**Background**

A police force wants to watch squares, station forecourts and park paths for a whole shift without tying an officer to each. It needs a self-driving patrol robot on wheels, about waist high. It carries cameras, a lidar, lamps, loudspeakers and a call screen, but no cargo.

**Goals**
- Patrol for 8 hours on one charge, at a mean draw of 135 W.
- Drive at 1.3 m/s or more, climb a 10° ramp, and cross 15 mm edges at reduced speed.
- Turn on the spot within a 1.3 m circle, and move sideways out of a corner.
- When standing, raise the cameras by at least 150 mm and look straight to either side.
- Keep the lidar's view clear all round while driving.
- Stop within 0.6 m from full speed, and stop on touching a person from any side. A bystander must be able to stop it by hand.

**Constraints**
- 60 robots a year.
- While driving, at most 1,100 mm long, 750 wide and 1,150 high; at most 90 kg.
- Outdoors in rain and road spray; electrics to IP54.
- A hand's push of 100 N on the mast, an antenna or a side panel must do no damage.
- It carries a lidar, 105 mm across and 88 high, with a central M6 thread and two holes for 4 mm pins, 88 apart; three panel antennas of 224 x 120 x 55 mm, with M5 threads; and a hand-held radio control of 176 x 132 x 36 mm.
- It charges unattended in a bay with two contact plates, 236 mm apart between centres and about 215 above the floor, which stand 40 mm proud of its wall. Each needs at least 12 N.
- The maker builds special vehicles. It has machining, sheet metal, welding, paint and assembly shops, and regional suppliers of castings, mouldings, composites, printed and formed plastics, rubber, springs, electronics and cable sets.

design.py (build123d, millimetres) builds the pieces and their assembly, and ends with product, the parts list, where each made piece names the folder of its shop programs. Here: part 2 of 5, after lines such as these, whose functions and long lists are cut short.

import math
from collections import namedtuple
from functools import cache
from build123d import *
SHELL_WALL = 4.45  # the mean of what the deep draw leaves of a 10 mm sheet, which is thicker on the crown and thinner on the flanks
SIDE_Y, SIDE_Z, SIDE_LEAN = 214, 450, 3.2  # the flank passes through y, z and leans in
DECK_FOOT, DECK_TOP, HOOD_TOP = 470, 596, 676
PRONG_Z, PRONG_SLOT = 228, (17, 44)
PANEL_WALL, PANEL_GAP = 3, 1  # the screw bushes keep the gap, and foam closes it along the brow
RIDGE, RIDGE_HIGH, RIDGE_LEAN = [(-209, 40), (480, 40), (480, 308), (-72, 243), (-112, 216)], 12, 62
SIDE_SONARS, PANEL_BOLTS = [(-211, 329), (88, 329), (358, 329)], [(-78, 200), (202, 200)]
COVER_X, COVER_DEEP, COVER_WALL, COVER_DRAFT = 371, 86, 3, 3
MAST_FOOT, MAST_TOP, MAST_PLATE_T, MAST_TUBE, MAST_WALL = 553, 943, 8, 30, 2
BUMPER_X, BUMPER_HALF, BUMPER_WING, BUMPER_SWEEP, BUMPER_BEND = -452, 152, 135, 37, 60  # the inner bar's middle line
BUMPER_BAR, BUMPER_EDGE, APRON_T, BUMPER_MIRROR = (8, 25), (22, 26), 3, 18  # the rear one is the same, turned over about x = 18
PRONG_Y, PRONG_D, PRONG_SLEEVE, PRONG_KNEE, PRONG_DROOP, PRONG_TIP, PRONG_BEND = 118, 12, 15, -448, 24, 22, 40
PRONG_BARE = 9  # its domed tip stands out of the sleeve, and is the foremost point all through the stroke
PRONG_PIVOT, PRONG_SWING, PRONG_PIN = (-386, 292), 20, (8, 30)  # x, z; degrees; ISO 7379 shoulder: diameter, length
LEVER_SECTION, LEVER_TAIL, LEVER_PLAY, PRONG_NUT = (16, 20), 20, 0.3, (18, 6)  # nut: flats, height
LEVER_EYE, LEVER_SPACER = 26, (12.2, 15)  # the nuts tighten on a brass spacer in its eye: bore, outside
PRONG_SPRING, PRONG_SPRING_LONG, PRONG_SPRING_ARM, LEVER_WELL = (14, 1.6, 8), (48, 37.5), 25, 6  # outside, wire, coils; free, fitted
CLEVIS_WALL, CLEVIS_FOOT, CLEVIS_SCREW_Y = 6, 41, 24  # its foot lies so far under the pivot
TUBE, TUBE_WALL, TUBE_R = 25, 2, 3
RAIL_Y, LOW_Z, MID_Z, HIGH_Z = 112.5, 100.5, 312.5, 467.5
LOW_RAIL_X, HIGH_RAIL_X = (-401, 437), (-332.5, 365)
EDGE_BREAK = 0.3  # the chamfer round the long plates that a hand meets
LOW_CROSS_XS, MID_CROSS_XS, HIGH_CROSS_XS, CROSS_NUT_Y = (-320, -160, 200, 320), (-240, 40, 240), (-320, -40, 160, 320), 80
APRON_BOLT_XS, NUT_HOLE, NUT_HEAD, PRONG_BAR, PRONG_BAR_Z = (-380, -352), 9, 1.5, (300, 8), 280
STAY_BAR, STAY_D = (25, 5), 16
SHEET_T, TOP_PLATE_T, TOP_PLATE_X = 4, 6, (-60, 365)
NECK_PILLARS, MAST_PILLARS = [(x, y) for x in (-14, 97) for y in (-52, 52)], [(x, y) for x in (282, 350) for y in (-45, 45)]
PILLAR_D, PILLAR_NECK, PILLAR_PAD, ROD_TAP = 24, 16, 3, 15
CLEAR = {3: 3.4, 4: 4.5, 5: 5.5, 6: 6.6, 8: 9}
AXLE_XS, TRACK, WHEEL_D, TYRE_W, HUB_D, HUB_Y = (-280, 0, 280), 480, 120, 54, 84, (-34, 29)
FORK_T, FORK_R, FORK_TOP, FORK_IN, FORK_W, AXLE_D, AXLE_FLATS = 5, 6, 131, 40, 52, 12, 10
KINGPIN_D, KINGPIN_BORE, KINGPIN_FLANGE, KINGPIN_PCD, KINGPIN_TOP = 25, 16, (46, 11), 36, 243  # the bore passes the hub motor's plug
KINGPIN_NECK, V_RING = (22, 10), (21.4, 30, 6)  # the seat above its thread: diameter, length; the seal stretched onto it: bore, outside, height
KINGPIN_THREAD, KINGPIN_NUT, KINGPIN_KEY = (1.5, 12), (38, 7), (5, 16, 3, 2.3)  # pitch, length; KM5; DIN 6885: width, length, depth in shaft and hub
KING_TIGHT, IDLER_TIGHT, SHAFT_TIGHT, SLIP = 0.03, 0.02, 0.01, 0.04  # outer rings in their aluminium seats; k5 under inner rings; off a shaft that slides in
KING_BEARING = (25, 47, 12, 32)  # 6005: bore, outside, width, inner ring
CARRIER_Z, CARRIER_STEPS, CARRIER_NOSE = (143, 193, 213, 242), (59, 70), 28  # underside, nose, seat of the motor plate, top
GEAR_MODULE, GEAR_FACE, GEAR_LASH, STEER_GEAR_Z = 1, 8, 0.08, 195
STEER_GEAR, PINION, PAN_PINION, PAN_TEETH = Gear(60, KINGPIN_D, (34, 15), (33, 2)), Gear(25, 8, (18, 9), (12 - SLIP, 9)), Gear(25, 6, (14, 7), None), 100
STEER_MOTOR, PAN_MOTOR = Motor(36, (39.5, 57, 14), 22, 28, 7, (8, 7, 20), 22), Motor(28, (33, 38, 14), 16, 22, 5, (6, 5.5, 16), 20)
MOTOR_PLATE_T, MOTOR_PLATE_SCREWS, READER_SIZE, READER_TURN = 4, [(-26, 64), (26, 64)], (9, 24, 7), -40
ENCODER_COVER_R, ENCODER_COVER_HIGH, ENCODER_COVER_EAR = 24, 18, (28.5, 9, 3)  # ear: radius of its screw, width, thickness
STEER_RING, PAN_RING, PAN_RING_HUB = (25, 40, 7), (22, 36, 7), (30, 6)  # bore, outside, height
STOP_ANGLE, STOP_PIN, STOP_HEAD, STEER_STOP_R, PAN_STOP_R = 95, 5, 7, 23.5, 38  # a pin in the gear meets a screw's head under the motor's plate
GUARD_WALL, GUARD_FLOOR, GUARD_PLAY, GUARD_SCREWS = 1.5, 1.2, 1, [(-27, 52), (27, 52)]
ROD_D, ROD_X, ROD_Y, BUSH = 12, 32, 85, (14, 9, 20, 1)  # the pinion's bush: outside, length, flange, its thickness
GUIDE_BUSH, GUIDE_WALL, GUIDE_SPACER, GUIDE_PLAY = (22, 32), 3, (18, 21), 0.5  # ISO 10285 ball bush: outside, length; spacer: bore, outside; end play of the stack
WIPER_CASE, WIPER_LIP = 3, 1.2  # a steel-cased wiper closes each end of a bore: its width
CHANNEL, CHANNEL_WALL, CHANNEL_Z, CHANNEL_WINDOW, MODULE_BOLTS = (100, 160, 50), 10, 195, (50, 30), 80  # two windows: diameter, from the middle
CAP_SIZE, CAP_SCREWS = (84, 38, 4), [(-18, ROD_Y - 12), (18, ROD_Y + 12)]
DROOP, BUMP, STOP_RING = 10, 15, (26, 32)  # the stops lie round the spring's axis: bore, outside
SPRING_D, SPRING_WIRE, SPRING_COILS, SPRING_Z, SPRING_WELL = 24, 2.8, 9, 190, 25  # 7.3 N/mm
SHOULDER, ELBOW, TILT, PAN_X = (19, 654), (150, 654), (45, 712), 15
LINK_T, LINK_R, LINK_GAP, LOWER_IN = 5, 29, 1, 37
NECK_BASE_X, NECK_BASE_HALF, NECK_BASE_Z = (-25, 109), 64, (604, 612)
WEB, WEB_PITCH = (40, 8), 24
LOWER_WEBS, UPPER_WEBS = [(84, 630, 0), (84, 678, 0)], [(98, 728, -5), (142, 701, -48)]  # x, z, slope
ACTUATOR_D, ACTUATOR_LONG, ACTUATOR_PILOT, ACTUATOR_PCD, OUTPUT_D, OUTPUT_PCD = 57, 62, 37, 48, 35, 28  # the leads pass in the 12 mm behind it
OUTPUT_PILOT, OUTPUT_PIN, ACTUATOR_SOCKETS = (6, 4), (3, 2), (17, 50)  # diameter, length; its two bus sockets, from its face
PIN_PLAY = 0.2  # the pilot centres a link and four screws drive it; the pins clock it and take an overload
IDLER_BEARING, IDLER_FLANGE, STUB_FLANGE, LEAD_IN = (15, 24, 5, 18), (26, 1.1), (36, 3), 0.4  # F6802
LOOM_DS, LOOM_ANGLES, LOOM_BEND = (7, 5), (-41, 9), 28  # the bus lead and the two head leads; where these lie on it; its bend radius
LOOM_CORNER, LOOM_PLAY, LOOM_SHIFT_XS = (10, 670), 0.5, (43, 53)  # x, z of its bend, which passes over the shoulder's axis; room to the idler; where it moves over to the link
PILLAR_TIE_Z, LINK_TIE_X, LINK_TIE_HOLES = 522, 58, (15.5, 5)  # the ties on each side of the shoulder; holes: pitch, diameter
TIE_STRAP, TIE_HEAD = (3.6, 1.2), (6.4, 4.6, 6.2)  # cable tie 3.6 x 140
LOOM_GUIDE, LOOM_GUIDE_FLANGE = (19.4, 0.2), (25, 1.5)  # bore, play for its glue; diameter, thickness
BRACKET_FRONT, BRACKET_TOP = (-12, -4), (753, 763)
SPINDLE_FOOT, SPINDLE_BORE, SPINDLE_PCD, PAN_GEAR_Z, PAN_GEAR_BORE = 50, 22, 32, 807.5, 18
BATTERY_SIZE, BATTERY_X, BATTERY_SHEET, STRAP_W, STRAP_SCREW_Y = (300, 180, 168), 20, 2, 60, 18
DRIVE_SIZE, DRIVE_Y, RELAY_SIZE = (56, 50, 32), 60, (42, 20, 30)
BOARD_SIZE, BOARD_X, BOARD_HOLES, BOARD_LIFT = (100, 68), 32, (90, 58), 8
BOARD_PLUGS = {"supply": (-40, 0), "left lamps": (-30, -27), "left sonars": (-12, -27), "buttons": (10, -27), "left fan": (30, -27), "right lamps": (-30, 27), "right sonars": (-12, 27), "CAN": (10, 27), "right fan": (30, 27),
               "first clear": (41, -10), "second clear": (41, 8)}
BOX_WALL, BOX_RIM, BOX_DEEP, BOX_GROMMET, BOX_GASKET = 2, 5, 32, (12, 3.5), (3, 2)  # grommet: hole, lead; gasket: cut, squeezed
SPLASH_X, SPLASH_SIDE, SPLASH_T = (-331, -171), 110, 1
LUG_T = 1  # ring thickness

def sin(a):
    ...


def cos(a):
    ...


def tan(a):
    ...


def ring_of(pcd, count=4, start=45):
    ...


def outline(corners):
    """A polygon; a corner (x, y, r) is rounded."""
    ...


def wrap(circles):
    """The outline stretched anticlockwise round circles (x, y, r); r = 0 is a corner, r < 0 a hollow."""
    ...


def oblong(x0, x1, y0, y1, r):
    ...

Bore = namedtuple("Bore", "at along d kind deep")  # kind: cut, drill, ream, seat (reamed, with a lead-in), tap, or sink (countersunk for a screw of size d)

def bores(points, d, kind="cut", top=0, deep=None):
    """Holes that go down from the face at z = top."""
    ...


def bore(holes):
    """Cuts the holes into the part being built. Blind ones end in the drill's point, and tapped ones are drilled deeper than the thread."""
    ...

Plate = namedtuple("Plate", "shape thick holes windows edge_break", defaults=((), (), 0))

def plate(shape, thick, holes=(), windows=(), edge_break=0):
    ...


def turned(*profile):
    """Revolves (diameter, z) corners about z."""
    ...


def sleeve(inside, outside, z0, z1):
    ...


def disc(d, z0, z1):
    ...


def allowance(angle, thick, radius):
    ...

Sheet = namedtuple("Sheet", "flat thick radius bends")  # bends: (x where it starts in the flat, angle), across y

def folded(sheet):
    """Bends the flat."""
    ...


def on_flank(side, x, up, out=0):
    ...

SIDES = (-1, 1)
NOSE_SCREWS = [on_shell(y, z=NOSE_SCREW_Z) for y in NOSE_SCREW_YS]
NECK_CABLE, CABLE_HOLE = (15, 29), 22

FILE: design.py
# ================================================================ frame, plates and pillars
LOW_TOP, MID_TOP, HIGH_TOP = (z + TUBE / 2 for z in (LOW_Z, MID_Z, HIGH_Z))
FLOOR_Z, TRAY_Z, TOP_PLATE_Z = (z + NUT_HEAD for z in (LOW_TOP, MID_TOP, HIGH_TOP))  # the plates lie on rivet nuts
POST_XS = [x + side * MODULE_BOLTS / 2 for x in AXLE_XS for side in SIDES]
POST_LONG, CROSS_LONG = HIGH_Z - LOW_Z - TUBE, 2 * RAIL_Y - TUBE
STAY_LONG = AXLE_XS[2] - MODULE_BOLTS + TUBE
PRONG_BAR_X = POST_XS[0] - (TUBE + PRONG_BAR[1]) / 2
Cut = namedtuple("Cut", "wide high wall r start end holes")  # a sawn length along x


def wall_holes(xs, d, side=1):
    """Through the top (1) or bottom (-1) wall of a tube along x."""
    return [Bore((x, 0, side * TUBE / 2), (0, 0, -side), d, "drill", TUBE_WALL + 1) for x in xs]


def tube_cut(start, end, holes):
    return Cut(TUBE, TUBE, TUBE_WALL, TUBE_R, start, end, holes)


def end_taps(long):
    return [Bore((side * long / 2, y * WEB_PITCH / 2, 0), (-side, 0, 0), 4, "tap", 9) for side in SIDES for y in SIDES]


UPPER_IN = LOWER_IN + LINK_T + LINK_GAP
BRACKET_IN = UPPER_IN + LINK_T + LINK_GAP
POST_BOLTS = [CHANNEL_Z + side * MODULE_BOLTS / 2 - LOW_TOP for side in SIDES]
CUTS = {
    "low_rail": tube_cut(*LOW_RAIL_X, wall_holes(APRON_BOLT_XS, NUT_HOLE) + wall_holes([2 * BUMPER_MIRROR - x for x in APRON_BOLT_XS], NUT_HOLE, -1)),
    "high_rail": tube_cut(*HIGH_RAIL_X, []),
    "post": tube_cut(0, POST_LONG, wall_holes(POST_BOLTS, CLEAR[8]) + wall_holes(POST_BOLTS, 15, -1)),
    "cross_tube": tube_cut(-CROSS_LONG / 2, CROSS_LONG / 2, wall_holes((-CROSS_NUT_Y, CROSS_NUT_Y), NUT_HOLE)),
    "battery_tube": tube_cut(-CROSS_LONG / 2, CROSS_LONG / 2, wall_holes((-CROSS_NUT_Y, -STRAP_SCREW_Y, STRAP_SCREW_Y, CROSS_NUT_Y), NUT_HOLE)),
    "prong_bar": Cut(TUBE, PRONG_BAR[1], 0, 0, -PRONG_BAR[0] / 2, PRONG_BAR[0] / 2,
                     bores([(u * PRONG_Y + v * CLEVIS_SCREW_Y, 0) for u in SIDES for v in SIDES], 5, "tap", PRONG_BAR[1] / 2, PRONG_BAR[1] + 2)),
    "lower_web": Cut(*WEB, 0, 0, -LOWER_IN, LOWER_IN, end_taps(2 * LOWER_IN)),
    "upper_web": Cut(*WEB, 0, 0, -UPPER_IN, UPPER_IN, end_taps(2 * UPPER_IN)),
    "neck_foot": Cut(50, 10, 0, 0, -UPPER_IN, UPPER_IN, [h._replace(at=(h.at[0], h.at[1] * 1.5, 0)) for h in end_taps(2 * UPPER_IN)]
                     + bores([(-6, -12), (-6, 12)], 5, "tap", 5, 12) + bores([(NECK_CABLE[1], 0)], CABLE_HOLE, "drill", 5, 12)),
}


def sawn(cut):
    with BuildPart() as bar:
        with BuildSketch(Plane.YZ.offset(cut.start)):
            if cut.wall:
                RectangleRounded(cut.wide, cut.high, cut.r)
                RectangleRounded(cut.wide - 2 * cut.wall, cut.high - 2 * cut.wall, cut.r - cut.wall, mode=Mode.SUBTRACT)
            else:
                Rectangle(cut.wide, cut.high)
        extrude(amount=cut.end - cut.start)
        bore(cut.holes)
    return bar.part


def make_low_rail():
    return sawn(CUTS["low_rail"])


def make_high_rail():
    return sawn(CUTS["high_rail"])


def make_post():
    return sawn(CUTS["post"])


def make_cross_tube():
    return sawn(CUTS["cross_tube"])


def make_battery_tube():
    return sawn(CUTS["battery_tube"])


def make_prong_bar():
    return sawn(CUTS["prong_bar"])


STAY_MIDDLES = [(a + b) / 2 for a, b in zip(AXLE_XS, AXLE_XS[1:])]
STAY_HOLE = PANEL_BOLTS[0][0] - STAY_MIDDLES[0]


def stay_bar():
    return Plate(oblong(-STAY_LONG / 2 + TUBE, STAY_LONG / 2 - TUBE, -STAY_BAR[0] / 2, STAY_BAR[0] / 2, 1), STAY_BAR[1], bores([(STAY_HOLE, 0)], CLEAR[6]))


def make_stay_bar():
    return plate(*stay_bar())


STAY_SEAT = on_flank(-1, *PANEL_BOLTS[0], RIDGE_HIGH + PANEL_GAP).position  # behind the panel
STAY_ROOT = RAIL_Y + STAY_BAR[1] / 2
STAY_REACH = round((-STAY_SEAT.Y - STAY_ROOT) / cos(SIDE_LEAN), 1)


def rod_taps(long):
    return [Bore((0, 0, 0), (0, 0, 1), 6, "tap", ROD_TAP), Bore((0, 0, long), (0, 0, -1), 6, "tap", ROD_TAP)]


def pillar(long, neck):
    with BuildPart() as part:
        add(turned((0, 0), (PILLAR_D - 1, 0), (PILLAR_D, 0.5), (PILLAR_D, long - neck), (PILLAR_NECK, long - neck), (PILLAR_NECK, long - 0.5), (PILLAR_NECK - 1, long), (0, long)))
        bore(rod_taps(long))
    return part.part


TOP_PLATE_TOP = TOP_PLATE_Z + TOP_PLATE_T
NECK_PILLAR = (NECK_BASE_Z[0] - TOP_PLATE_TOP, NECK_BASE_Z[0] - DECK_TOP + SHELL_WALL + PILLAR_PAD - 0.5)  # length, neck
MAST_PILLAR = (MAST_FOOT - MAST_PLATE_T - TOP_PLATE_TOP, 10.3)


def make_neck_pillar():
    return pillar(*NECK_PILLAR)


def make_mast_pillar():
    return pillar(*MAST_PILLAR)


def make_panel_stay():
    with BuildPart() as stay:
        add(turned((0, 0), (STAY_D - 1, 0), (STAY_D, 0.5), (STAY_D, STAY_REACH - 0.5), (STAY_D - 1, STAY_REACH), (0, STAY_REACH)))
        bore(rod_taps(STAY_REACH))
    return stay.part


COVER_STAY_ROOT = POST_XS[-1] + TUBE / 2
COVER_STAY_LONG = COVER_X + COVER_DEEP - COVER_WALL - COVER_STAY_ROOT


def cover_stay_holes():
    return bores([(0, 0)], 6, "tap", COVER_STAY_LONG, ROD_TAP)


def make_cover_stay():
    with BuildPart() as stay:
        Cylinder(STAY_D / 2, COVER_STAY_LONG, align=(Align.CENTER, Align.CENTER, Align.MIN))
        bore(cover_stay_holes())
    return stay.part


def pillar_pad():
    with BuildSketch() as disc:
        Circle(PILLAR_D / 2 + 2)
    return Plate(disc.sketch, PILLAR_PAD, bores([(0, 0)], PILLAR_NECK))


def make_pillar_pad():
    return plate(*pillar_pad())


# Bought boxes: size, x and y of each copy, and the sockets on its lid. Those of the top plate hang under it, out of the drip and within reach from the flanks.
Unit = namedtuple("Unit", "size places sockets")
CONTACTOR_SIZE, CONTACTOR_SOCKETS = (40, 36, 58), {"front": (-10, 7), "rear": (10, 7), "coil": (0, -9)}
DRIVE_SOCKETS = {"stop in": (-17, -17), "stop out": (17, -17), "motor": (-17, 0), "steering": (0, 0), "encoder": (17, 0), "in": (-17, 17), "supply": (0, 17), "out": (17, 17)}
FLOOR_UNITS = {
    "Fuse block": Unit((64, 160, 36), [(-204, 0)], {}),
    "Contactor": Unit(CONTACTOR_SIZE, [(-259, 62)], CONTACTOR_SOCKETS),
    "Precharge contactor": Unit(CONTACTOR_SIZE, [(-259, 0)], CONTACTOR_SOCKETS),
    "Dock diode": Unit((40, 30, 20), [(-259, -66)], {"in": (-10, -4), "out": (10, -4)}),
    "Safety controller": Unit((44, 120, 90), [(-304, 0)], {"reset": (-10, -30), "front edge": (-10, 0), "CAN": (-10, 30), "supply": (10, -44), "rear edge": (10, -26), "stops": (10, -10), "first clear": (10, 6),
                                                          "second clear": (-10, 15), "second coil": (10, 26), "first coil": (10, 48), "brakes": (-10, -15), "precharge": (-10, 48)}),
}
TRAY_UNITS = {
    "Wheel drive": Unit(DRIVE_SIZE, [(x, side * DRIVE_Y) for side in SIDES for x in AXLE_XS], DRIVE_SOCKETS),
    "Navigation computer": Unit((150, 130, 55), [(-110, 0)], {"wheels": (-55, -57), "screen": (30, -57), "intercom": (55, -57), "nose": (-55, 57), "head": (5, 57), "supply": (30, 57), "network": (55, 57)}),
    "Vision computer": Unit((140, 110, 50), [(125, 0)], {"supply": (45, 4), "network": (20, 20)}),
    "Converter": Unit((44, 100, 40), [(223, 0)], {"in": (-10, 24), "vision": (-10, 4), "screen": (-10, -26), "navigation": (10, 24), "switch": (10, 4)}),
    "Brake relay": Unit(RELAY_SIZE, [(-299, 0)], {"out": (-14, 0), "coil": (0, 0), "in": (14, 0)}),
    "Precharge relay": Unit(RELAY_SIZE, [(-256, 0)], {"coil": (-14, 0), "in": (0, 0), "out": (14, 0)}),
}
TOP_UNITS = {
    "Pan drive": Unit(DRIVE_SIZE, [(119, 0)], {"supply": (-17, 14), "in": (-17, -14), "out": (-17, 0), "neck": (17, 12), "motor": (17, -12)}),
    "Network switch": Unit((80, 66, 26), [(215, 52)], {"head": (-26, -22), "navigation": (-26, -6), "vision": (-26, 24), "supply": (26, -6), "lidar": (26, -22), "radio": (0, 24)}),
    "Radio": Unit((80, 66, 26), [(215, -52)], {"network": (0, -24), "left 1": (-26, 24), "left 2": (-13, 24), "right 1": (-26, -24), "right 2": (-13, -24), "satellite": (-26, 8), "rear": (26, 16)}),
    "Lidar box": Unit((44, 50, 24), [(282, 0)], {"network": (-10, -14), "lidar": (10, -14)}),
}
HEAD_UNITS = {
    "Head switch": Unit((36, 76, 14), [(128, 0)], {"day": (0, -29), "thermal": (0, -14.5), "audio": (0, 0), "up": (0, 14.5), "wide": (0, 29)}),
    "Audio module": Unit((34, 60, 14), [(165, 0)], {"left": (0, -22), "network": (0, -7), "microphone": (0, 7), "right": (0, 22)}),
}
BODY_UNITS = {**FLOOR_UNITS, **TRAY_UNITS, **TOP_UNITS}
UNITS = {**BODY_UNITS, **HEAD_UNITS}
UNIT_FLANGE, HEAD_UNIT_Z = (12, 2), 842
FUSE_BARS = {"drives": -4, "battery": 10, "minus": 24}  # x of the fuse block's terminal bars; its fuses and its lid aren't drawn


def unit_screws(units):
    return [(x, y + side * (size[1] + UNIT_FLANGE[0]) / 2) for size, places, _ in units.values() for x, y in places for side in SIDES]


def cross_nuts(xs):
    return [(x, side * CROSS_NUT_Y) for x in xs for side in SIDES]


STRAP_XS, STRAP_END, DECK_WIDE = LOW_CROSS_XS[1:3], 10, CROSS_LONG / 2 - 2
STRAP_FOOT = STRAP_XS[1] + STRAP_END - BATTERY_X - BATTERY_SIZE[0] / 2
STRAP_SCREWS = [(x, side * STRAP_SCREW_Y) for x in STRAP_XS for side in SIDES]
BOARD_SCREWS = [(BOARD_X + u * BOARD_HOLES[0] / 2, v * BOARD_HOLES[1] / 2) for u in SIDES for v in SIDES]
BOX_EARS = [(u * 30, v * (BOARD_SIZE[1] / 2 + BOX_WALL + BOX_RIM + 6)) for u in SIDES for v in SIDES]
BOX_SCREWS = [(BOARD_X + x, y) for x, y in BOX_EARS]


def belly_plate():
    """The battery's tray closes its window."""
    holes = bores(cross_nuts(LOW_CROSS_XS) + STRAP_SCREWS, CLEAR[6]) + bores(unit_screws(FLOOR_UNITS), 4, "tap", SHEET_T)
    return Plate(oblong(LOW_CROSS_XS[0] - 12, LOW_CROSS_XS[-1] + 12, -DECK_WIDE, DECK_WIDE, 5), SHEET_T, holes, [oblong(BATTERY_X - 130, BATTERY_X + 130, -65, 65, 20)], EDGE_BREAK)


def make_belly_plate():
    return plate(*belly_plate())


def splash_guard():
    """A U under fuse block and contactors, whose sides keep the tyres' spray off them; its flat starts at the top of one side, and its y points forward."""
    t, floor = SPLASH_T, 2 * DECK_WIDE - 4 * SPLASH_T
    run = allowance(90, t, t)
    middle = SPLASH_SIDE + run + floor / 2
    holes = [h for points, d in ((unit_screws(FLOOR_UNITS), CLEAR[4]), (cross_nuts(LOW_CROSS_XS[:1]), 13)) for h in bores([(middle + y, -x) for x, y in points], d)]
    return Sheet(plate(oblong(0, 2 * middle, -SPLASH_X[1], -SPLASH_X[0], 8), t, holes), t, t, [(SPLASH_SIDE, 90), (SPLASH_SIDE + run + floor, 90)])


def make_splash_guard():
    return folded(splash_guard())


def electronics_tray():
    """The leads rise through its first window; the other two air the computers."""
    holes = bores(cross_nuts(MID_CROSS_XS), CLEAR[6]) + bores(unit_screws(TRAY_UNITS), 4, "tap", SHEET_T)
    windows = [oblong(-222, -187, -68, 68, 8), oblong(-160, -60, -45, 45, 15), oblong(75, 175, -38, 38, 15)]
    return Plate(oblong(POST_XS[0], POST_XS[-1], -DECK_WIDE, DECK_WIDE, 5), SHEET_T, holes, windows)


def make_electronics_tray():
    return plate(*electronics_tray())


PLATE_CABLE = (62, 72)  # the neck's leads pass the top plate here, those of the mast beside its tail


def top_plate():
    (front, rear), waist, tail, (x, y) = TOP_PLATE_X, HIGH_CROSS_XS[-1] + 12, MAST_PILLARS[-1][1] + 16, PLATE_CABLE
    half = [(front, DECK_WIDE, 8), (waist, DECK_WIDE, 8), (waist, tail, 6), (rear, tail, 8)]
    holes = bores(cross_nuts(HIGH_CROSS_XS[1:]) + NECK_PILLARS + MAST_PILLARS, CLEAR[6]) + bores(unit_screws(TOP_UNITS) + BOX_SCREWS, 4, "tap", TOP_PLATE_T) + bores(BOARD_SCREWS, 3, "tap", TOP_PLATE_T)
    return Plate(outline([(u, -v, r) for u, v, r in half] + half[::-1]), TOP_PLATE_T, holes, [oblong(x - 18, x + 18, y - 11, y + 11, 9)])


def make_top_plate():
    return plate(*top_plate())


def box_outline(out):
    """So far outside the room round the chassis board."""
    x, y = (size / 2 + BOX_WALL + out for size in BOARD_SIZE)
    return oblong(-x, x, -y, y, 3 + out)


def make_board_box():
    """A tub over the chassis board. Its ears meet the top plate, at z = 0, once the gasket is squeezed."""
    rim = BOX_GASKET[1]
    with BuildPart() as box:
        extrude(Pos(0, 0, rim) * box_outline(BOX_WALL), amount=BOX_DEEP - rim, dir=(0, 0, 1))
        with BuildSketch(Plane.XY.offset(rim)):
            add(box_outline(BOX_RIM))
            for x, y in BOX_EARS[1::2]:
                SlotCenterPoint((x, 0), (x, y), 11)
        extrude(amount=3)
        with Locations(BOX_EARS):
            add(disc(11, 0, rim))
        extrude(box_outline(0), amount=BOX_DEEP - BOX_WALL, dir=(0, 0, 1), mode=Mode.SUBTRACT)
        bore(bores(BOARD_PLUGS.values(), BOX_GROMMET[0], "drill", BOX_DEEP, BOX_WALL + 1) + bores(BOX_EARS, CLEAR[4], "drill", rim + 3))
    return box.part


def board_gasket():
    return Plate(box_outline(BOX_RIM), BOX_GASKET[0], (), [box_outline(0)])

def make_board_gasket():
    return plate(*board_gasket())


def battery_tray():
    """A U across the robot; its flat starts at the top of one side."""
    t, side, floor = BATTERY_SHEET, 40, BATTERY_SIZE[1] + 2 - 2 * BATTERY_SHEET
    run = allowance(90, t, t)
    middle, half = side + run + floor / 2, BATTERY_SIZE[0] / 2
    end = [(0, half, 6), (middle - STRAP_W / 2, half, 2), (middle - STRAP_W / 2, half + STRAP_FOOT, 5), (middle + STRAP_W / 2, half + STRAP_FOOT, 5), (middle + STRAP_W / 2, half, 2), (2 * middle, half, 6)]
    shape = outline([(x, -y, r) for x, y, r in end] + end[::-1])
    return Sheet(plate(shape, t, bores([(middle + y, x - BATTERY_X) for x, y in STRAP_SCREWS], CLEAR[6] + 0.9)), t, t, [(side, 90), (side + run + floor, 90)])


def make_battery_tray():
    return folded(battery_tray())


STRAP_PAD = (4, 3)  # cut and squeezed thickness


def battery_strap():
    """A hat along the robot, over the battery and its pad."""
    t = BATTERY_SHEET
    run, rise, span = allowance(90, t, t), BATTERY_SIZE[2] + STRAP_PAD[1] - 3 * t, BATTERY_SIZE[0] + 2 - 2 * t
    foot = STRAP_FOOT - 1 - 2 * t
    starts = [foot, foot + run + rise, foot + 2 * run + rise + span, foot + 3 * run + 2 * rise + span]
    long = starts[-1] + run + foot
    holes = bores([(x, y) for x in (STRAP_END, long - STRAP_END) for _, y in STRAP_SCREWS[:2]], CLEAR[6] + 0.9)
    return Sheet(plate(oblong(0, long, -STRAP_W / 2, STRAP_W / 2, 5), t, holes), t, t, list(zip(starts, (90, -90, -90, 90))))


def make_battery_strap():
    return folded(battery_strap())


def battery_pad():
    return Plate(oblong(-120, 120, -STRAP_W / 2, STRAP_W / 2, 5), STRAP_PAD[0])


def make_battery_pad():
    return plate(*battery_pad())


# ================================================================ bumpers and prongs
def bumper_line(out=0):
    """The corners of the bar's middle line, or of a line further out."""
    knee = (BUMPER_X - out, BUMPER_HALF + out * tan(BUMPER_SWEEP / 2))
    end = (BUMPER_X + BUMPER_WING * sin(BUMPER_SWEEP) - out * cos(BUMPER_SWEEP), BUMPER_HALF + BUMPER_WING * cos(BUMPER_SWEEP) + out * sin(BUMPER_SWEEP))
    return [(end[0], -end[1]), (knee[0], -knee[1]), knee, end]


def along_bumper(section):
    """Sweeps a section (x outward from the bar's middle, y up) from end to end."""
    with BuildPart() as part:
        with BuildLine() as line:
            FilletPolyline(*bumper_line(), radius=BUMPER_BEND)
        start = Plane(bumper_line()[0], x_dir=(-cos(BUMPER_SWEEP), -sin(BUMPER_SWEEP), 0), z_dir=(-sin(BUMPER_SWEEP), cos(BUMPER_SWEEP), 0))
        sweep(start * section, path=line.wire())
    return part.part


def make_bumper_bar():
    return along_bumper(outline([(u * BUMPER_BAR[0] / 2, v * BUMPER_BAR[1] / 2) for u, v in ((-1, -1), (1, -1), (1, 1), (-1, 1))]))


def make_safety_edge():
    back, (deep, high) = BUMPER_BAR[0] / 2, BUMPER_EDGE
    return along_bumper(outline([(back, -high / 2), (back + deep, -high / 2, 12), (back + deep, high / 2, 12), (back, high / 2)]))


APRON_BOLTS = [(x, side * RAIL_Y) for x in APRON_BOLT_XS for side in SIDES]
APRON_CABLE_X = -362
APRON_DRAIN, APRON_DRAIN_YS = (70, 2), (92, 0, -92)  # gaps between the stitch welds
NOSE_ANGLE, NOSE_ANGLE_BOLTS = (170, 25, 5), [(-400, -36), (-400, 36)]  # length, legs, wall


def apron():
    (x0, y0), (x1, y1) = bumper_line(-BUMPER_BAR[0] / 2)[2:]
    tip, back, r = (x0 + 0.35 * (x1 - x0), y0 + 0.35 * (y1 - y0)), POST_XS[0] - 18, BUMPER_BEND - BUMPER_BAR[0] / 2
    drains = [(x0 + deep, y + v * APRON_DRAIN[0] / 2) for y in APRON_DRAIN_YS for v, deep in ((1, 0), (1, APRON_DRAIN[1]), (-1, APRON_DRAIN[1]), (-1, 0))]
    corners = [(x0, -y0, r), (tip[0], -tip[1]), (back, -RAIL_Y - 20, 5), (back, RAIL_Y + 20, 5), tip, (x0, y0, r), *drains]
    return Plate(outline(corners), APRON_T, bores(APRON_BOLTS, CLEAR[6]) + bores(NOSE_ANGLE_BOLTS, CLEAR[5]) + bores([(APRON_CABLE_X, 0)], 10), edge_break=EDGE_BREAK)


def make_apron():
    return plate(*apron())


APRON_Z = LOW_TOP + NUT_HEAD
NOSE_WASHER = (3, 2.7)  # thickness free and squeezed
NOSE_ANGLE_X = max((p.origin - p.z_dir * SHELL_WALL).X for p in NOSE_SCREWS) + NOSE_WASHER[1]


def nose_angle_holes():
    """The angle lies along y, its corner on the y axis."""
    holes = [Bore((x - NOSE_ANGLE_X, y, NOSE_ANGLE[2]), (0, 0, -1), 5, "tap", NOSE_ANGLE[2] + 2) for x, y in NOSE_ANGLE_BOLTS]
    return holes + [Bore(tuple(p.origin - p.z_dir * SHELL_WALL - Vector(NOSE_ANGLE_X, 0, APRON_Z + APRON_T)), tuple(-p.z_dir), 4, "tap", NOSE_WASHER[0] + NOSE_ANGLE[2] + 2) for p in NOSE_SCREWS]


def make_nose_angle():
    long, leg, wall = NOSE_ANGLE
    with BuildPart() as angle:
        with BuildSketch(Plane.XZ):
            Polygon((0, 0), (leg, 0), (leg, wall), (wall, wall), (wall, leg), (0, leg), align=None)
        extrude(amount=long / 2, both=True)
        bore(nose_angle_holes())
    return angle.part


LEVER_FRONT, LEVER_BACK = (PRONG_PIVOT[0] + side * LEVER_SECTION[0] / 2 for side in SIDES)
PRONG_NUT_XS = (LEVER_FRONT - PRONG_NUT[1], LEVER_BACK, LEVER_BACK + PRONG_NUT[1] + LUG_T)  # two clamp the lever, the third the lug
PRONG_START = PRONG_NUT_XS[2] + PRONG_NUT[1] + 3
PRONG_THREAD = PRONG_START - PRONG_NUT_XS[0] + 4
PRONG_WAY = Vector(-cos(PRONG_DROOP), 0, -sin(PRONG_DROOP))
PRONG_END = Vector(PRONG_KNEE, 0, 0) + PRONG_WAY * (PRONG_BEND * tan(PRONG_DROOP / 2) + PRONG_TIP)


def along_prong(start, short, inside, outside):
    """From x = start, round the bend, to so far short of the tip."""
    with BuildPart() as part:
        with BuildLine() as line:
            FilletPolyline((start, 0, 0), (PRONG_KNEE, 0, 0), PRONG_END - PRONG_WAY * short, radius=PRONG_BEND)
        with BuildSketch(Plane.YZ.offset(start)):
            Circle(outside / 2)
            if inside:
                Circle(inside / 2, mode=Mode.SUBTRACT)
        sweep(path=line.wire())
    return part.part


def make_prong():
    r = PRONG_D / 2
    with BuildPart() as prong:
        add(along_prong(PRONG_START, r, 0, PRONG_D))
        add(Solid.make_sphere(r, Plane(PRONG_END - PRONG_WAY * r, x_dir=(0, 1, 0), z_dir=PRONG_WAY), angle1=0))
    return prong.part


def make_prong_sleeve():
    return along_prong(PRONG_START - PRONG_THREAD, PRONG_BARE, PRONG_D, PRONG_SLEEVE)


def make_prong_lever():
    """Its pivot is the y axis; its tail rests against the roof of the clevis."""
    (thick, wide), drop = LEVER_SECTION, PRONG_PIVOT[1] - PRONG_Z
    with BuildPart() as lever:
        with BuildSketch(Plane.XZ):
            add(oblong(-thick / 2, thick / 2, -drop, LEVER_TAIL, 1))
            Circle((PRONG_PIN[0] + LEVER_PLAY) / 2, mode=Mode.SUBTRACT)
        extrude(amount=wide / 2, both=True)
        with Locations((0, 0, -drop)):
            Cylinder(LEVER_EYE / 2, thick, rotation=(0, 90, 0))
        with Locations(Plane.YZ.offset(thick / 2)):
            with Locations((0, -drop)):
                Hole((LEVER_SPACER[1] + 0.1) / 2)
            with Locations((0, -PRONG_SPRING_ARM)):
                Hole(PRONG_SPRING[0] / 2 + 1, LEVER_WELL)
    return lever.part


CLEVIS_BACK = PRONG_BAR_X - PRONG_BAR[1] / 2 - PRONG_PIVOT[0]
CLEVIS_SCREWS = [(side * CLEVIS_SCREW_Y, PRONG_BAR_Z - PRONG_PIVOT[1]) for side in SIDES]


def make_prong_clevis():
    """Its roof and its floor stop the lever; the spring sits on the peg between them."""
    (thick, wide), wall, seat = LEVER_SECTION, CLEVIS_WALL, CLEVIS_BACK - CLEVIS_WALL
    swung = lambda z: (thick / 2 / cos(PRONG_SWING) - z * tan(PRONG_SWING), z)
    with BuildPart() as clevis:
        with BuildSketch(Plane.XZ):
            add(wrap([(0, 0, PRONG_PIN[0] + 3), (*swung(-CLEVIS_FOOT), 0), (CLEVIS_BACK, -CLEVIS_FOOT, 0), (CLEVIS_BACK, LEVER_TAIL, 0), (thick / 2, LEVER_TAIL, 0)]))
            Circle((PRONG_PIN[0] + LEVER_PLAY) / 2, mode=Mode.SUBTRACT)
        extrude(amount=PRONG_PIN[1] / 2, both=True)
        with BuildSketch(Plane.XZ):
            Polygon((-thick, -CLEVIS_FOOT), swung(-CLEVIS_FOOT), swung(wall - CLEVIS_FOOT), (seat, wall - CLEVIS_FOOT), (seat, LEVER_TAIL - wall), (thick / 2, LEVER_TAIL - wall), (thick / 2, LEVER_TAIL), (-thick, LEVER_TAIL), align=None)
        extrude(amount=wide / 2 + LEVER_PLAY, both=True, mode=Mode.SUBTRACT)
        with BuildSketch(Plane.YZ.offset(seat)):
            with Locations((0, CLEVIS_SCREWS[0][1])):
                RectangleRounded(PRONG_BAR[0] - 2 * PRONG_Y, TUBE, 4)
            with Locations(CLEVIS_SCREWS):
                Circle(CLEAR[5] / 2, mode=Mode.SUBTRACT)
        extrude(amount=wall)
        with BuildSketch(Plane.YZ.offset(seat)):
            with Locations((0, -PRONG_SPRING_ARM)):
                Circle(PRONG_SPRING[0] / 2 - PRONG_SPRING[1] - 0.4)
        extrude(amount=-wall)
    return clevis.part


def make_prong_spring():
    d, wire, _ = PRONG_SPRING
    return sleeve(d - 2 * wire, d, 0, PRONG_SPRING_LONG[1])


# ================================================================ wheel module
AXLE_Z, KING_Z = WHEEL_D / 2, CARRIER_Z[0]
MOTOR_Y = GEAR_MODULE * (STEER_GEAR.teeth + PINION.teeth) / 2
MOTOR_Z = STEER_GEAR_Z + STEER_MOTOR.rise
CHANNEL_BACK = TRACK / 2 - RAIL_Y - TUBE / 2
CHANNEL_FOOT, CHANNEL_TOP = (CHANNEL_Z + side * CHANNEL[1] / 2 for side in SIDES)
SPRING_FITTED = CHANNEL_TOP - SPRING_Z
RODS, STRUT = [(side * ROD_X, ROD_Y) for side in SIDES], (0, ROD_Y)  # the spring stands between the rods, with the damper inside it
FORK_SCREWS = ring_of(KINGPIN_PCD)
KING_BEARING_ZS = (KING_Z, CARRIER_Z[1] - KING_BEARING[2])
STEER_RING_Z = STEER_GEAR_Z + GEAR_FACE + STEER_GEAR.hub[1]
KEY_Z = STEER_GEAR_Z + 2 + KINGPIN_KEY[1] / 2
CHANNEL_WINDOWS = [(0, side * CHANNEL_WINDOW[1]) for side in SIDES]
UPPER_ROOM, LOWER_ROOM = CHANNEL_TOP - CHANNEL_WALL - CARRIER_Z[3], KING_Z - CHANNEL_FOOT - CHANNEL_WALL  # between the carrier and the channel's flanges
GUIDE_BUSH_Z = KING_Z + WIPER_CASE  # two ball bushes and their spacer stand between the wipers
GUIDE_SPACER_LONG = CARRIER_Z[3] - KING_Z - 2 * (WIPER_CASE + GUIDE_BUSH[1]) - GUIDE_PLAY


def channel_holes():
    """The channel's back lies on z = 0, its length along x, its flanges at the ends of y. Rods, damper and spring go in through the upper one."""
    flange = lambda points, sides, d, kind: [Bore((x, side * CHANNEL[1] / 2, CHANNEL_BACK - y), (0, -side, 0), d, kind, CHANNEL_WALL + 2) for x, y in points for side in sides]
    holes = bores(ring_of(MODULE_BOLTS * math.sqrt(2)), 8, "tap", CHANNEL_WALL, CHANNEL_WALL + 3)
    return holes + flange([STRUT], SIDES, SPRING_WELL, "drill") + flange(RODS, SIDES, ROD_D, "ream") + flange(CAP_SCREWS, [1], 5, "tap")


def make_module_channel():
    long, wide, high = CHANNEL
    with BuildPart() as channel:
        Box(long, wide, high, align=(Align.CENTER, Align.CENTER, Align.MIN))
        with Locations((0, 0, CHANNEL_WALL)):
            Box(long, wide - 2 * CHANNEL_WALL, high, align=(Align.CENTER, Align.CENTER, Align.MIN), mode=Mode.SUBTRACT)
        with Locations(CHANNEL_WINDOWS):
            Hole(CHANNEL_WINDOW[0] / 2)
        bore(channel_holes())
    return channel.part


def make_guide_rod():
    """Ground under size: its hard chrome brings it to 12 h6 for the ball bushes."""
    d, long = ROD_D - SLIP, CHANNEL[1]
    with BuildPart() as rod:
        add(turned((0, 0), (d - 2, 0), (d, 1), (d, long - 0.5), (d - 1, long), (0, long)))
        bore(rod_taps(long)[1:])
    return rod.part


def rod_cap():
    """Carries both rods and the damper's rod; its screws draw it down on the spring."""
    long, wide, thick = CAP_SIZE
    return Plate(oblong(-long / 2, long / 2, ROD_Y - wide / 2, ROD_Y + wide / 2, 12), thick, bores(RODS, CLEAR[6]) + bores([*CAP_SCREWS, STRUT], CLEAR[5]))


def make_rod_cap():
    return plate(*rod_cap())


def make_spring():
    return sleeve(SPRING_D - 2 * SPRING_WIRE, SPRING_D, 0, SPRING_FITTED)


def make_bump_stop():
    return sleeve(*STOP_RING, 0, UPPER_ROOM - BUMP)


def make_droop_stop():
    return sleeve(*STOP_RING, 0, LOWER_ROOM - DROOP)


def make_guide_spacer():
    return sleeve(*GUIDE_SPACER, 0, GUIDE_SPACER_LONG)


def carrier_outline():
    boss = GUIDE_BUSH[0] / 2 + GUIDE_WALL
    return wrap([(0, 0, CARRIER_NOSE), (*RODS[1], boss), (*STRUT, SPRING_WELL / 2 + GUIDE_WALL), (*RODS[0], boss)])


CARRIER_LIP, CARRIER_TAP, CARRIER_FLOOR = KING_BEARING[1] - 4, 10, 10  # floor: under the spring
CARRIER_POCKET, CARRIER_POCKET_DEEP = [(-21, 37, 11), (21, 37, 11), (25, 56.5, 11), (-25, 56.5, 11)], 38


def make_carrier():
    _, nose, seat, high = (z - KING_Z for z in CARRIER_Z)
    ring, wide, well, guide = KING_BEARING[1] - KING_TIGHT, KING_BEARING[2], SPRING_Z - KING_Z, GUIDE_BUSH[0]
    with BuildPart() as carrier:
        extrude(carrier_outline(), amount=high, dir=(0, 0, 1))
        with Locations([(0, y, z) for y, z in zip(CARRIER_STEPS, (nose, seat))]):
            Box(200, 200, high, align=(Align.CENTER, Align.MAX, Align.MIN), mode=Mode.SUBTRACT)
        extrude(wrap(CARRIER_POCKET), amount=CARRIER_POCKET_DEEP, dir=(0, 0, 1), mode=Mode.SUBTRACT)
        add(turned((0, 0), (ring + 1, 0), (ring, 0.5), (ring, wide), (CARRIER_LIP, wide), (CARRIER_LIP, nose - wide), (ring, nose - wide), (ring, nose - 0.5), (ring + 1, nose), (0, nose)), mode=Mode.SUBTRACT)
        with Locations(RODS):
            add(turned((0, 0), (guide + 1, 0), (guide, 0.5), (guide, high - 0.5), (guide + 1, high), (0, high)), mode=Mode.SUBTRACT)
        with Locations((0, MOTOR_Y, nose)):
            add(turned((0, -BUSH[1]), (BUSH[0], -BUSH[1]), (BUSH[0], -0.5), (BUSH[0] + 1, 0), (0, 0)), mode=Mode.SUBTRACT)
        with Locations(STRUT):
            add([disc(SPRING_WELL, 0, well - CARRIER_FLOOR), disc(6, 0, high), disc(SPRING_WELL, well, high)], mode=Mode.SUBTRACT)
        bore(bores(MOTOR_PLATE_SCREWS, 5, "tap", seat, CARRIER_TAP))
    return carrier.part


def kingpin_profile():
    """Diameter and height of its outside, from the flange up. Its nut clamps bearings, spacer, gear and encoder ring."""
    flange, thick = KINGPIN_FLANGE
    seat, end, top = (z - FORK_TOP for z in (*CARRIER_Z[:2], KINGPIN_TOP))
    shoulder, tight, slip = KING_BEARING[3] - 2, KINGPIN_D + SHAFT_TIGHT, KINGPIN_D - SLIP / 2
    neck, step = KINGPIN_NECK[0], top - KINGPIN_NECK[1]
    return [(flange - 1, 0), (flange, 0.5), (flange, thick - 0.5), (flange - 1, thick), (shoulder, thick), (shoulder, seat), (tight, seat), (tight, end), (slip, end + 0.5), (slip, step - 1), (slip - 2, step),
            (neck, step), (neck, top - 0.5), (neck - 1, top)]


# The hub motor's lead leaves the axle inside the fork's leg, so the axle nut never has to pass its plug
LEAD_D, LEAD_SLOT, LEAD_GROMMET = 7, 9, (20, 10)  # it lies in open slots of fork and kingpin; the grommet's flange and length
LEAD_Z = FORK_TOP + LEAD_SLOT / 2
LEAD_TIE = (40, 13, 5)  # a tie through two holes holds it to the leg, clear of the wheel: height over the axle, pitch, diameter
KINGPIN_MOUTH = [(26, 0), (26, 7), (KINGPIN_BORE, 12)]  # room for the lead's bend


def kingpin_holes():
    return [Bore((x, y, 0), (0, 0, 1), 5, "tap", KINGPIN_FLANGE[1] + 2) for x, y in FORK_SCREWS]


KEY_SEAT = Plane((KINGPIN_D / 2 - KINGPIN_KEY[2], 0, KEY_Z - FORK_TOP), x_dir=(0, 0, 1), z_dir=(1, 0, 0))


def make_kingpin():
    top = KINGPIN_TOP - FORK_TOP
    with BuildPart() as pin:
        add(turned(*KINGPIN_MOUTH[::-1], *kingpin_profile(), (KINGPIN_BORE + 2, top), (KINGPIN_BORE, top - 1)))
        Box(LEAD_SLOT, KINGPIN_FLANGE[0], LEAD_SLOT, align=(Align.CENTER, Align.MIN, Align.MIN), mode=Mode.SUBTRACT)
        with BuildSketch(KEY_SEAT):
            SlotOverall(KINGPIN_KEY[1] + 0.2, KINGPIN_KEY[0])
        extrude(amount=KINGPIN_KEY[0], mode=Mode.SUBTRACT)
        bore(kingpin_holes())
    return pin.part


BEARING_SPACER = (KINGPIN_D + 0.3, KING_BEARING[3] - 2, KING_BEARING_ZS[1] - KING_Z - KING_BEARING[2])


def make_bearing_spacer():
    return sleeve(*BEARING_SPACER[:2], 0, BEARING_SPACER[2])


def fork():
    """The crown lies about the origin, its top face on z = 0; the leg folds toward +z. Its eye is open below; a keyhole in the crown passes the wheel's plug and takes its lead."""
    start = FORK_IN - FORK_R
    leg = start + allowance(90, FORK_T, FORK_R)
    axle, slot = leg + FORK_TOP - FORK_T - FORK_R - AXLE_Z, leg + 1
    with BuildSketch() as eye:
        with Locations((axle, 0)):
            Circle(AXLE_D / 2 + 0.1)
            Rectangle(2 * AXLE_D, AXLE_FLATS + 0.2, mode=Mode.INTERSECT)
            Rectangle(2 * AXLE_D, AXLE_FLATS + 0.2, align=(Align.MIN, Align.CENTER))
    with BuildSketch() as keyhole:
        Circle(KINGPIN_BORE / 2)
        SlotCenterPoint((slot / 2, 0), (slot, 0), LEAD_SLOT)
    shape = wrap([(0, 0, FORK_W / 2), (axle - 25, -FORK_W / 2 + 10, 10), (axle, 0, 18), (axle - 25, FORK_W / 2 - 10, 10)])
    ties = bores([(axle - LEAD_TIE[0], side * LEAD_TIE[1] / 2) for side in SIDES], LEAD_TIE[2])
    return Sheet(plate(shape, FORK_T, ties, [eye.sketch, keyhole.sketch]), FORK_T, FORK_R, [(start, 90)])


def fork_holes():
    return bores(FORK_SCREWS, 5, "sink", FORK_T, FORK_T + 1)


def make_fork():
    with BuildPart() as part:
        add(folded(fork()))
        bore(fork_holes())
    return part.part


def gear_outline(teeth):
    """Involute teeth of 20 degrees, one of them on +x."""
    pitch = GEAR_MODULE * teeth / 2
    base, tip, root = pitch * cos(20), pitch + GEAR_MODULE, pitch - 1.25 * GEAR_MODULE
    involute = lambda r: math.tan(math.acos(min(base / r, 1))) - math.acos(min(base / r, 1))
    half = lambda r: (math.pi * GEAR_MODULE / 2 - GEAR_LASH) / (2 * pitch) + involute(pitch) - involute(r)
    point = lambda k, r, side: (r * math.cos(2 * math.pi * k / teeth + side * half(r)), r * math.sin(2 * math.pi * k / teeth + side * half(r)))
    edges = []
    for k in range(teeth):
        edges += [Edge.make_three_point_arc(*(point(k, r, -1) for r in (root, pitch, tip))), Edge.make_three_point_arc(*(point(k, tip, s) for s in (-1, 0, 1))),
                  Edge.make_three_point_arc(*(point(k, r, 1) for r in (tip, pitch, root))), Edge.make_line(point(k, root, 1), point(k + 1, root, -1))]
    return Face(Wire(edges))


def set_screw_hole(gear):
    return [Bore((gear.hub[0] / 2, 0, GEAR_FACE + gear.hub[1] / 2), (-1, 0, 0), 4, "tap", (gear.hub[0] - gear.bore) / 2 + 2)]


def gear_blank(gear):
    with BuildPart() as blank:
        extrude(gear_outline(gear.teeth), amount=GEAR_FACE)
        add(disc(gear.hub[0], GEAR_FACE, GEAR_FACE + gear.hub[1]))
        if gear.foot:
            d, long = gear.foot
            add(turned((0, -long), (d - 1, -long), (d, 0.5 - long), (d, 0), (0, 0)))
        bore(bores([(0, 0)], gear.bore, "ream", GEAR_FACE + gear.hub[1]))
    return blank.part


def stop_places(r, start):
    """Where two stops stand that end a turn of STOP_ANGLE each way from start."""
    turn = STOP_ANGLE + 2 * math.degrees(math.asin((STOP_PIN + STOP_HEAD) / (4 * r)))
    return [(r * cos(start + side * turn), r * sin(start + side * turn)) for side in SIDES]


def steering_gear_holes():
    return [Bore((0, -STEER_STOP_R, 0), (0, 0, 1), STOP_PIN, "ream", GEAR_FACE + 2)]


def make_steering_gear():
    with BuildPart() as gear:
        add(gear_blank(STEER_GEAR))
        Box(KINGPIN_D / 2 + KINGPIN_KEY[3], KINGPIN_KEY[0], 60, align=(Align.MIN, Align.CENTER, Align.CENTER), mode=Mode.SUBTRACT)
        bore(steering_gear_holes())
    return gear.part


def pinion_of(gear):
    with BuildPart() as part:
        add(gear_blank(gear))
        bore(set_screw_hole(gear))
    return part.part


def make_pinion():
    """Its foot runs in a bush in the carrier, which takes the teeth's force off the motor's shaft."""
    return pinion_of(PINION)


def make_pan_pinion():
    return pinion_of(PAN_PINION)


def motor_holes(motor, x, y):
    """A motor's pilot and screws. Its plate is lined up in the play of the plate's own screws."""
    return bores([(x, y)], motor.pilot, "ream", MOTOR_PLATE_T) + bores([(x + u, y + v) for u, v in ring_of(motor.pcd)], CLEAR[3], "drill", MOTOR_PLATE_T)


def reader_place(ring, turn=0):
    """The encoder's reader stands beside its ring."""
    return Rot(0, 0, turn) * Pos(ring[1] / 2 + 0.5 + READER_SIZE[0] / 2, 0)


def reader_screws(ring, turn=0):
    return [tuple((reader_place(ring, turn) * Pos(0, side * 8)).position)[:2] for side in SIDES]


GUARD_R = GEAR_MODULE * (STEER_GEAR.teeth + 2) / 2 + GUARD_PLAY + GUARD_WALL
ENCODER_COVER_SCREWS = ring_of(2 * ENCODER_COVER_EAR[0], 2, READER_TURN + 90)


def tongue(half, end, r):
    return wrap([(0, 0, half), (half - r, end - r, r), (r - half, end - r, r)])


def motor_plate():
    """Also the lid of the gear guard; the encoder ring covers the gap round the gear's hub."""
    holes = motor_holes(STEER_MOTOR, 0, MOTOR_Y) + bores([(0, 0)], STEER_GEAR.hub[0] + 1.5) + bores(MOTOR_PLATE_SCREWS, CLEAR[5]) + bores(GUARD_SCREWS, CLEAR[3])
    holes += bores(reader_screws(STEER_RING, READER_TURN) + ENCODER_COVER_SCREWS, 3, "tap", MOTOR_PLATE_T) + bores(stop_places(STEER_STOP_R, -90), 4, "tap", MOTOR_PLATE_T)
    return Plate(tongue(GUARD_R, CARRIER_STEPS[1] - 0.5, 3), MOTOR_PLATE_T, holes)


def make_motor_plate():
    return plate(*motor_plate())


def make_gear_guard():
    """A closed cup between carrier and motor plate, packed with grease."""
    foot, top, back = *CARRIER_Z[1:3], CARRIER_STEPS[0] - 0.5
    with BuildPart() as guard:
        extrude(Pos(0, 0, foot) * tongue(GUARD_R, back, 2), amount=top - foot, dir=(0, 0, 1))
        with BuildSketch(Plane.XY.offset(foot + GUARD_FLOOR)):
            add(tongue(GUARD_R - GUARD_WALL, back - GUARD_WALL, 1))
            with Locations(GUARD_SCREWS):
                Rectangle(11, 11, mode=Mode.SUBTRACT)
        extrude(amount=top - foot, mode=Mode.SUBTRACT)
        bore(bores([(0, 0)], CARRIER_LIP - 3, "drill", foot + GUARD_FLOOR) + bores([(0, MOTOR_Y)], BUSH[2] + 0.4, "drill", foot + GUARD_FLOOR) + bores(GUARD_SCREWS, 2.3, "drill", top, 11))
    return guard.part


def make_encoder_cover():
    """A cap over ring, nut and reader, with x toward the reader. Its rim and the notch for the reader's lead are bedded in sealant, and a V-ring runs on its roof."""
    (reach, wide, thick), middle = ENCODER_COVER_EAR, reader_place(STEER_RING).position.X
    x, y, corner = middle + READER_SIZE[0] / 2 - 2, READER_SIZE[1] / 2 - 2, 2.7 + GUARD_WALL
    plan = lambda wall: wrap([(0, 0, ENCODER_COVER_R - wall), (x, -y, corner - wall), (x, y, corner - wall)])
    tips = stop_places(STEER_STOP_R, -90 - READER_TURN)  # two pads cover the ends of the stop screws
    with BuildPart() as cover:
        extrude(plan(0), amount=ENCODER_COVER_HIGH, dir=(0, 0, 1))
        with BuildSketch():
            SlotCenterToCenter(2 * reach, wide, rotation=90)
            with Locations(tips):
                Circle(wide / 2)
        extrude(amount=thick)
        with Locations(tips):
            add(disc(CLEAR[4], 0, thick / 2), mode=Mode.SUBTRACT)
        extrude(plan(GUARD_WALL), amount=ENCODER_COVER_HIGH - GUARD_WALL, dir=(0, 0, 1), mode=Mode.SUBTRACT)
        with BuildSketch(Plane.XZ):
            SlotCenterPoint((middle, 0), (middle, 2), 3.6)
        extrude(amount=-ENCODER_COVER_R, mode=Mode.SUBTRACT)
        bore(bores([(0, 0)], KINGPIN_NECK[0] + 1.5, "drill", ENCODER_COVER_HIGH, 2 * GUARD_WALL) + bores([(0, -reach), (0, reach)], CLEAR[3], "drill", thick))
    return cover.part


# ================================================================ neck
def web_screws(webs):
    return [(x + side * WEB_PITCH / 2 * cos(slope), z + side * WEB_PITCH / 2 * sin(slope)) for x, z, slope in webs for side in SIDES]


def about(pivot, pcd, start=45):
    return [(pivot[0] + x, pivot[1] + y) for x, y in ring_of(pcd, 4, start)]


FOOT_AT = (NECK_CABLE[0], NECK_BASE_Z[1] + CUTS["neck_foot"].high / 2)
FOOT_SCREWS = [(FOOT_AT[0] + side * WEB_PITCH * 0.75, FOOT_AT[1]) for side in SIDES]
BASE_FRONT, BASE_TOP = (-22, -14), 680
BASE_FRONT_SCREWS = [(sum(BASE_FRONT) / 2, z) for z in (626, 668)]
BRACKET_FRONT_SCREWS = [(sum(BRACKET_FRONT) / 2, z) for z in (712, 746)]
BRACKET_TOP_SCREWS = [(x, sum(BRACKET_TOP) / 2) for x in (8, 42)]
BRACKET_FOOT, BRACKET_TOP_REAR = 705, 48
PIVOT_COVER, PIVOT_COVER_SCREWS = (61, 88, 699, 725), [(x, z) for x in (66, 83) for z in (703.5, 720.5)]
STUB_PCD = OUTPUT_PCD - 2
# The loom's section: x, y and radius of each lead where it rises, and the bus lead's place in each tie
LOOM = [(0, 0, LOOM_DS[0] / 2), *((sum(LOOM_DS) / 2 * cos(a), sum(LOOM_DS) / 2 * sin(a), LOOM_DS[1] / 2) for a in LOOM_ANGLES)]
TO_PILLAR = Vector(sum(LOOM_DS) / 2 * cos((LOOM_ANGLES[1] - LOOM_ANGLES[0]) / 2) + (LOOM_DS[1] + PILLAR_D) / 2, 0).rotate(Axis.Z, sum(LOOM_ANGLES) / 2)
PILLAR_TIE = Vector(*NECK_PILLARS[-1], PILLAR_TIE_Z) - TO_PILLAR
LINK_TIE = Vector(LINK_TIE_X, LOWER_IN - LOOM_DS[0] / 2, LOOM_CORNER[1])
LINK_TIE_DROPS = [(LOOM_DS[1] + side * LINK_TIE_HOLES[0]) / 2 for side in SIDES]  # its holes, one above and one below the bus lead
# Each link: outline, pivots whose actuator it holds, pivots that drive it, countersunk screws, screws with their heads in view.
LINKS = {
    "cheek": ([(BASE_FRONT[0], NECK_BASE_Z[1], 0), (SHOULDER[0] + 25, NECK_BASE_Z[1], 0), (*SHOULDER, 25), (BASE_FRONT[0], BASE_TOP, 0)], [], [SHOULDER], FOOT_SCREWS + BASE_FRONT_SCREWS, []),
    "lower_link": ([(*SHOULDER, LINK_R), (*ELBOW, LINK_R)], [SHOULDER, ELBOW], [], web_screws(LOWER_WEBS), []),
    "upper_link": ([(*TILT, LINK_R), (104, 673, -10), (*ELBOW, LINK_R), (160, 666, 18), (112, 714, 20)], [TILT], [ELBOW], web_screws(UPPER_WEBS), []),
    "tilt_plate": ([(BRACKET_FRONT[0] + 2, BRACKET_FOOT + 2, 2), (*TILT, 21), (85, 700, 4), (85, 724, 4), (66, 738, -8), (50, BRACKET_TOP[1] - 3, 3), (BRACKET_FRONT[0] + 2, BRACKET_TOP[1] - 2, 2)],
                   [], [TILT], [], BRACKET_FRONT_SCREWS + BRACKET_TOP_SCREWS),
}

def link_plate(name, side):
    """The left plate takes the actuators, the right one the idler bearings and stub axles; z points outward."""
    circles, holds, driven, sunk, proud = LINKS[name]
    holes = bores(sunk, 4, "sink", LINK_T) + bores(proud, CLEAR[4], "drill", LINK_T)
    from_inside = lambda points, d, kind, deep: [Bore((x, y, 0), (0, 0, 1), d, kind, deep) for x, y in points]
    for pivot in holds:
        holes += bores([pivot], ACTUATOR_PILOT + 0.2) + bores(about(pivot, ACTUATOR_PCD), 3, "sink", LINK_T) if side < 0 else from_inside([pivot], IDLER_BEARING[1] - IDLER_TIGHT, "seat", LINK_T + 1.5)
    for pivot in driven:
        if side < 0:
            holes += from_inside([pivot], OUTPUT_PILOT[0], "seat", LINK_T + 1.5) + from_inside(about(pivot, OUTPUT_PCD, 90)[::2], OUTPUT_PIN[0] + PIN_PLAY, "drill", OUTPUT_PIN[1] + 0.6)
            holes += bores(about(pivot, OUTPUT_PCD), CLEAR[4], "drill", LINK_T)
        else:
            holes += bores([pivot], IDLER_BEARING[3], "seat", LINK_T) + bores(about(pivot, STUB_PCD), 3, "tap", LINK_T)
    if side < 0:
        return Plate(wrap(circles), LINK_T, holes + bores(PIVOT_COVER_SCREWS * (name == "tilt_plate"), 3, "tap", LINK_T))
    if name == "lower_link":
        holes += bores([(LINK_TIE.X, LINK_TIE.Z - drop) for drop in LINK_TIE_DROPS], LINK_TIE_HOLES[1])
    return Plate(wrap([(-x, y, r) for x, y, r in circles[::-1]]), LINK_T, [h._replace(at=(-h.at[0], *h.at[1:])) for h in holes])


def make_left_cheek():
    return plate(*link_plate("cheek", -1))


def make_right_cheek():
    return plate(*link_plate("cheek", 1))


def make_left_lower_link():
    return plate(*link_plate("lower_link", -1))


def make_right_lower_link():
    return plate(*link_plate("lower_link", 1))


def make_left_upper_link():
    return plate(*link_plate("upper_link", -1))


def make_right_upper_link():
    return plate(*link_plate("upper_link", 1))


def make_left_tilt_plate():
    return plate(*link_plate("tilt_plate", -1))


def make_right_tilt_plate():
    return plate(*link_plate("tilt_plate", 1))


def make_lower_web():
    return sawn(CUTS["lower_web"])


def make_upper_web():
    return sawn(CUTS["upper_web"])


def make_neck_foot():
    return sawn(CUTS["neck_foot"])


def cross_plate(half, span, thick, edge_taps, windows, holes=()):
    """A plate between two link plates: x across the robot, tapped in both edges."""
    taps = [Bore((side * half, v, thick / 2), (-side, 0, 0), 4, "tap", 9) for side in SIDES for v in edge_taps]
    return Plate(outline([(-half, span[0]), (half, span[0]), (half, span[1]), (-half, span[1])]), thick, [*taps, *holes], windows)


def base_front():
    return cross_plate(UPPER_IN, (NECK_BASE_Z[1] + 0.5, BASE_TOP - 6), BASE_FRONT[1] - BASE_FRONT[0], [z for _, z in BASE_FRONT_SCREWS], [oblong(-18, 18, 625, 664, 4)])


def make_base_front():
    return plate(*base_front())


def tilt_front():
    return cross_plate(BRACKET_IN, (BRACKET_FOOT, BRACKET_TOP[1]), BRACKET_FRONT[1] - BRACKET_FRONT[0], [z for _, z in BRACKET_FRONT_SCREWS], [oblong(-28, 28, 713, 749, 17)])


def make_tilt_front():
    return plate(*tilt_front())


def tilt_top():
    holes = bores([(0, PAN_X)], SPINDLE_BORE) + bores(about((0, PAN_X), SPINDLE_PCD), CLEAR[4], "drill", BRACKET_TOP[1] - BRACKET_TOP[0])
    return cross_plate(BRACKET_IN, (BRACKET_FRONT[1], BRACKET_TOP_REAR), BRACKET_TOP[1] - BRACKET_TOP[0], [x for x, _ in BRACKET_TOP_SCREWS], [], holes)


def make_tilt_top():
    return plate(*tilt_top())


def pivot_cover():
    return Plate(oblong(*PIVOT_COVER, 2), 2, bores(PIVOT_COVER_SCREWS, CLEAR[3]))


def make_pivot_cover():
    return plate(*pivot_cover())


FOOT_BOLTS = [(FOOT_AT[0] + side * 12, -6) for side in SIDES]


def neck_base():
    thick = NECK_BASE_Z[1] - NECK_BASE_Z[0]
    holes = bores(NECK_PILLARS, 6, "sink", thick) + bores([NECK_CABLE], CABLE_HOLE) + bores(FOOT_BOLTS, CLEAR[5], "drill", thick)
    return Plate(oblong(*NECK_BASE_X, -NECK_BASE_HALF, NECK_BASE_HALF, 8), thick, holes)


def make_neck_base():
    return plate(*neck_base())


def make_loom_guide():
    """It lines the neck foot's hole, where the loom slides; its flange lies on z = 0."""
    (inside, play), (flange, thick) = LOOM_GUIDE, LOOM_GUIDE_FLANGE
    outside, foot = CABLE_HOLE - play, -CUTS["neck_foot"].high
    with BuildPart() as guide:
        add(turned((inside, foot), (outside - 2 * LEAD_IN, foot), (outside, foot + LEAD_IN), (outside, 0), (flange, 0), (flange, thick), (inside, thick)))
        for end, radius in ((0, thick / 2), (-1, thick)):
            fillet(guide.faces().sort_by(Axis.Z)[end].inner_wires()[0].edges(), radius)
    return guide.part


def cable_tie(circles):
    """Drawn tight anticlockwise round circles (x, y, r), its tail cut off; its head stands on the first, toward -y."""
    (wide, thick), (x, y, r) = TIE_STRAP, circles[0]
    with BuildPart() as tie:
        extrude(wrap([(u, v, radius + thick) for u, v, radius in circles]), amount=wide / 2, both=True)
        with Locations((x, y - r - thick / 2)):
            Box(*TIE_HEAD, align=(Align.CENTER, Align.MAX, Align.CENTER))
        extrude(wrap(circles), amount=wide / 2, both=True, mode=Mode.SUBTRACT)
    return tie.part
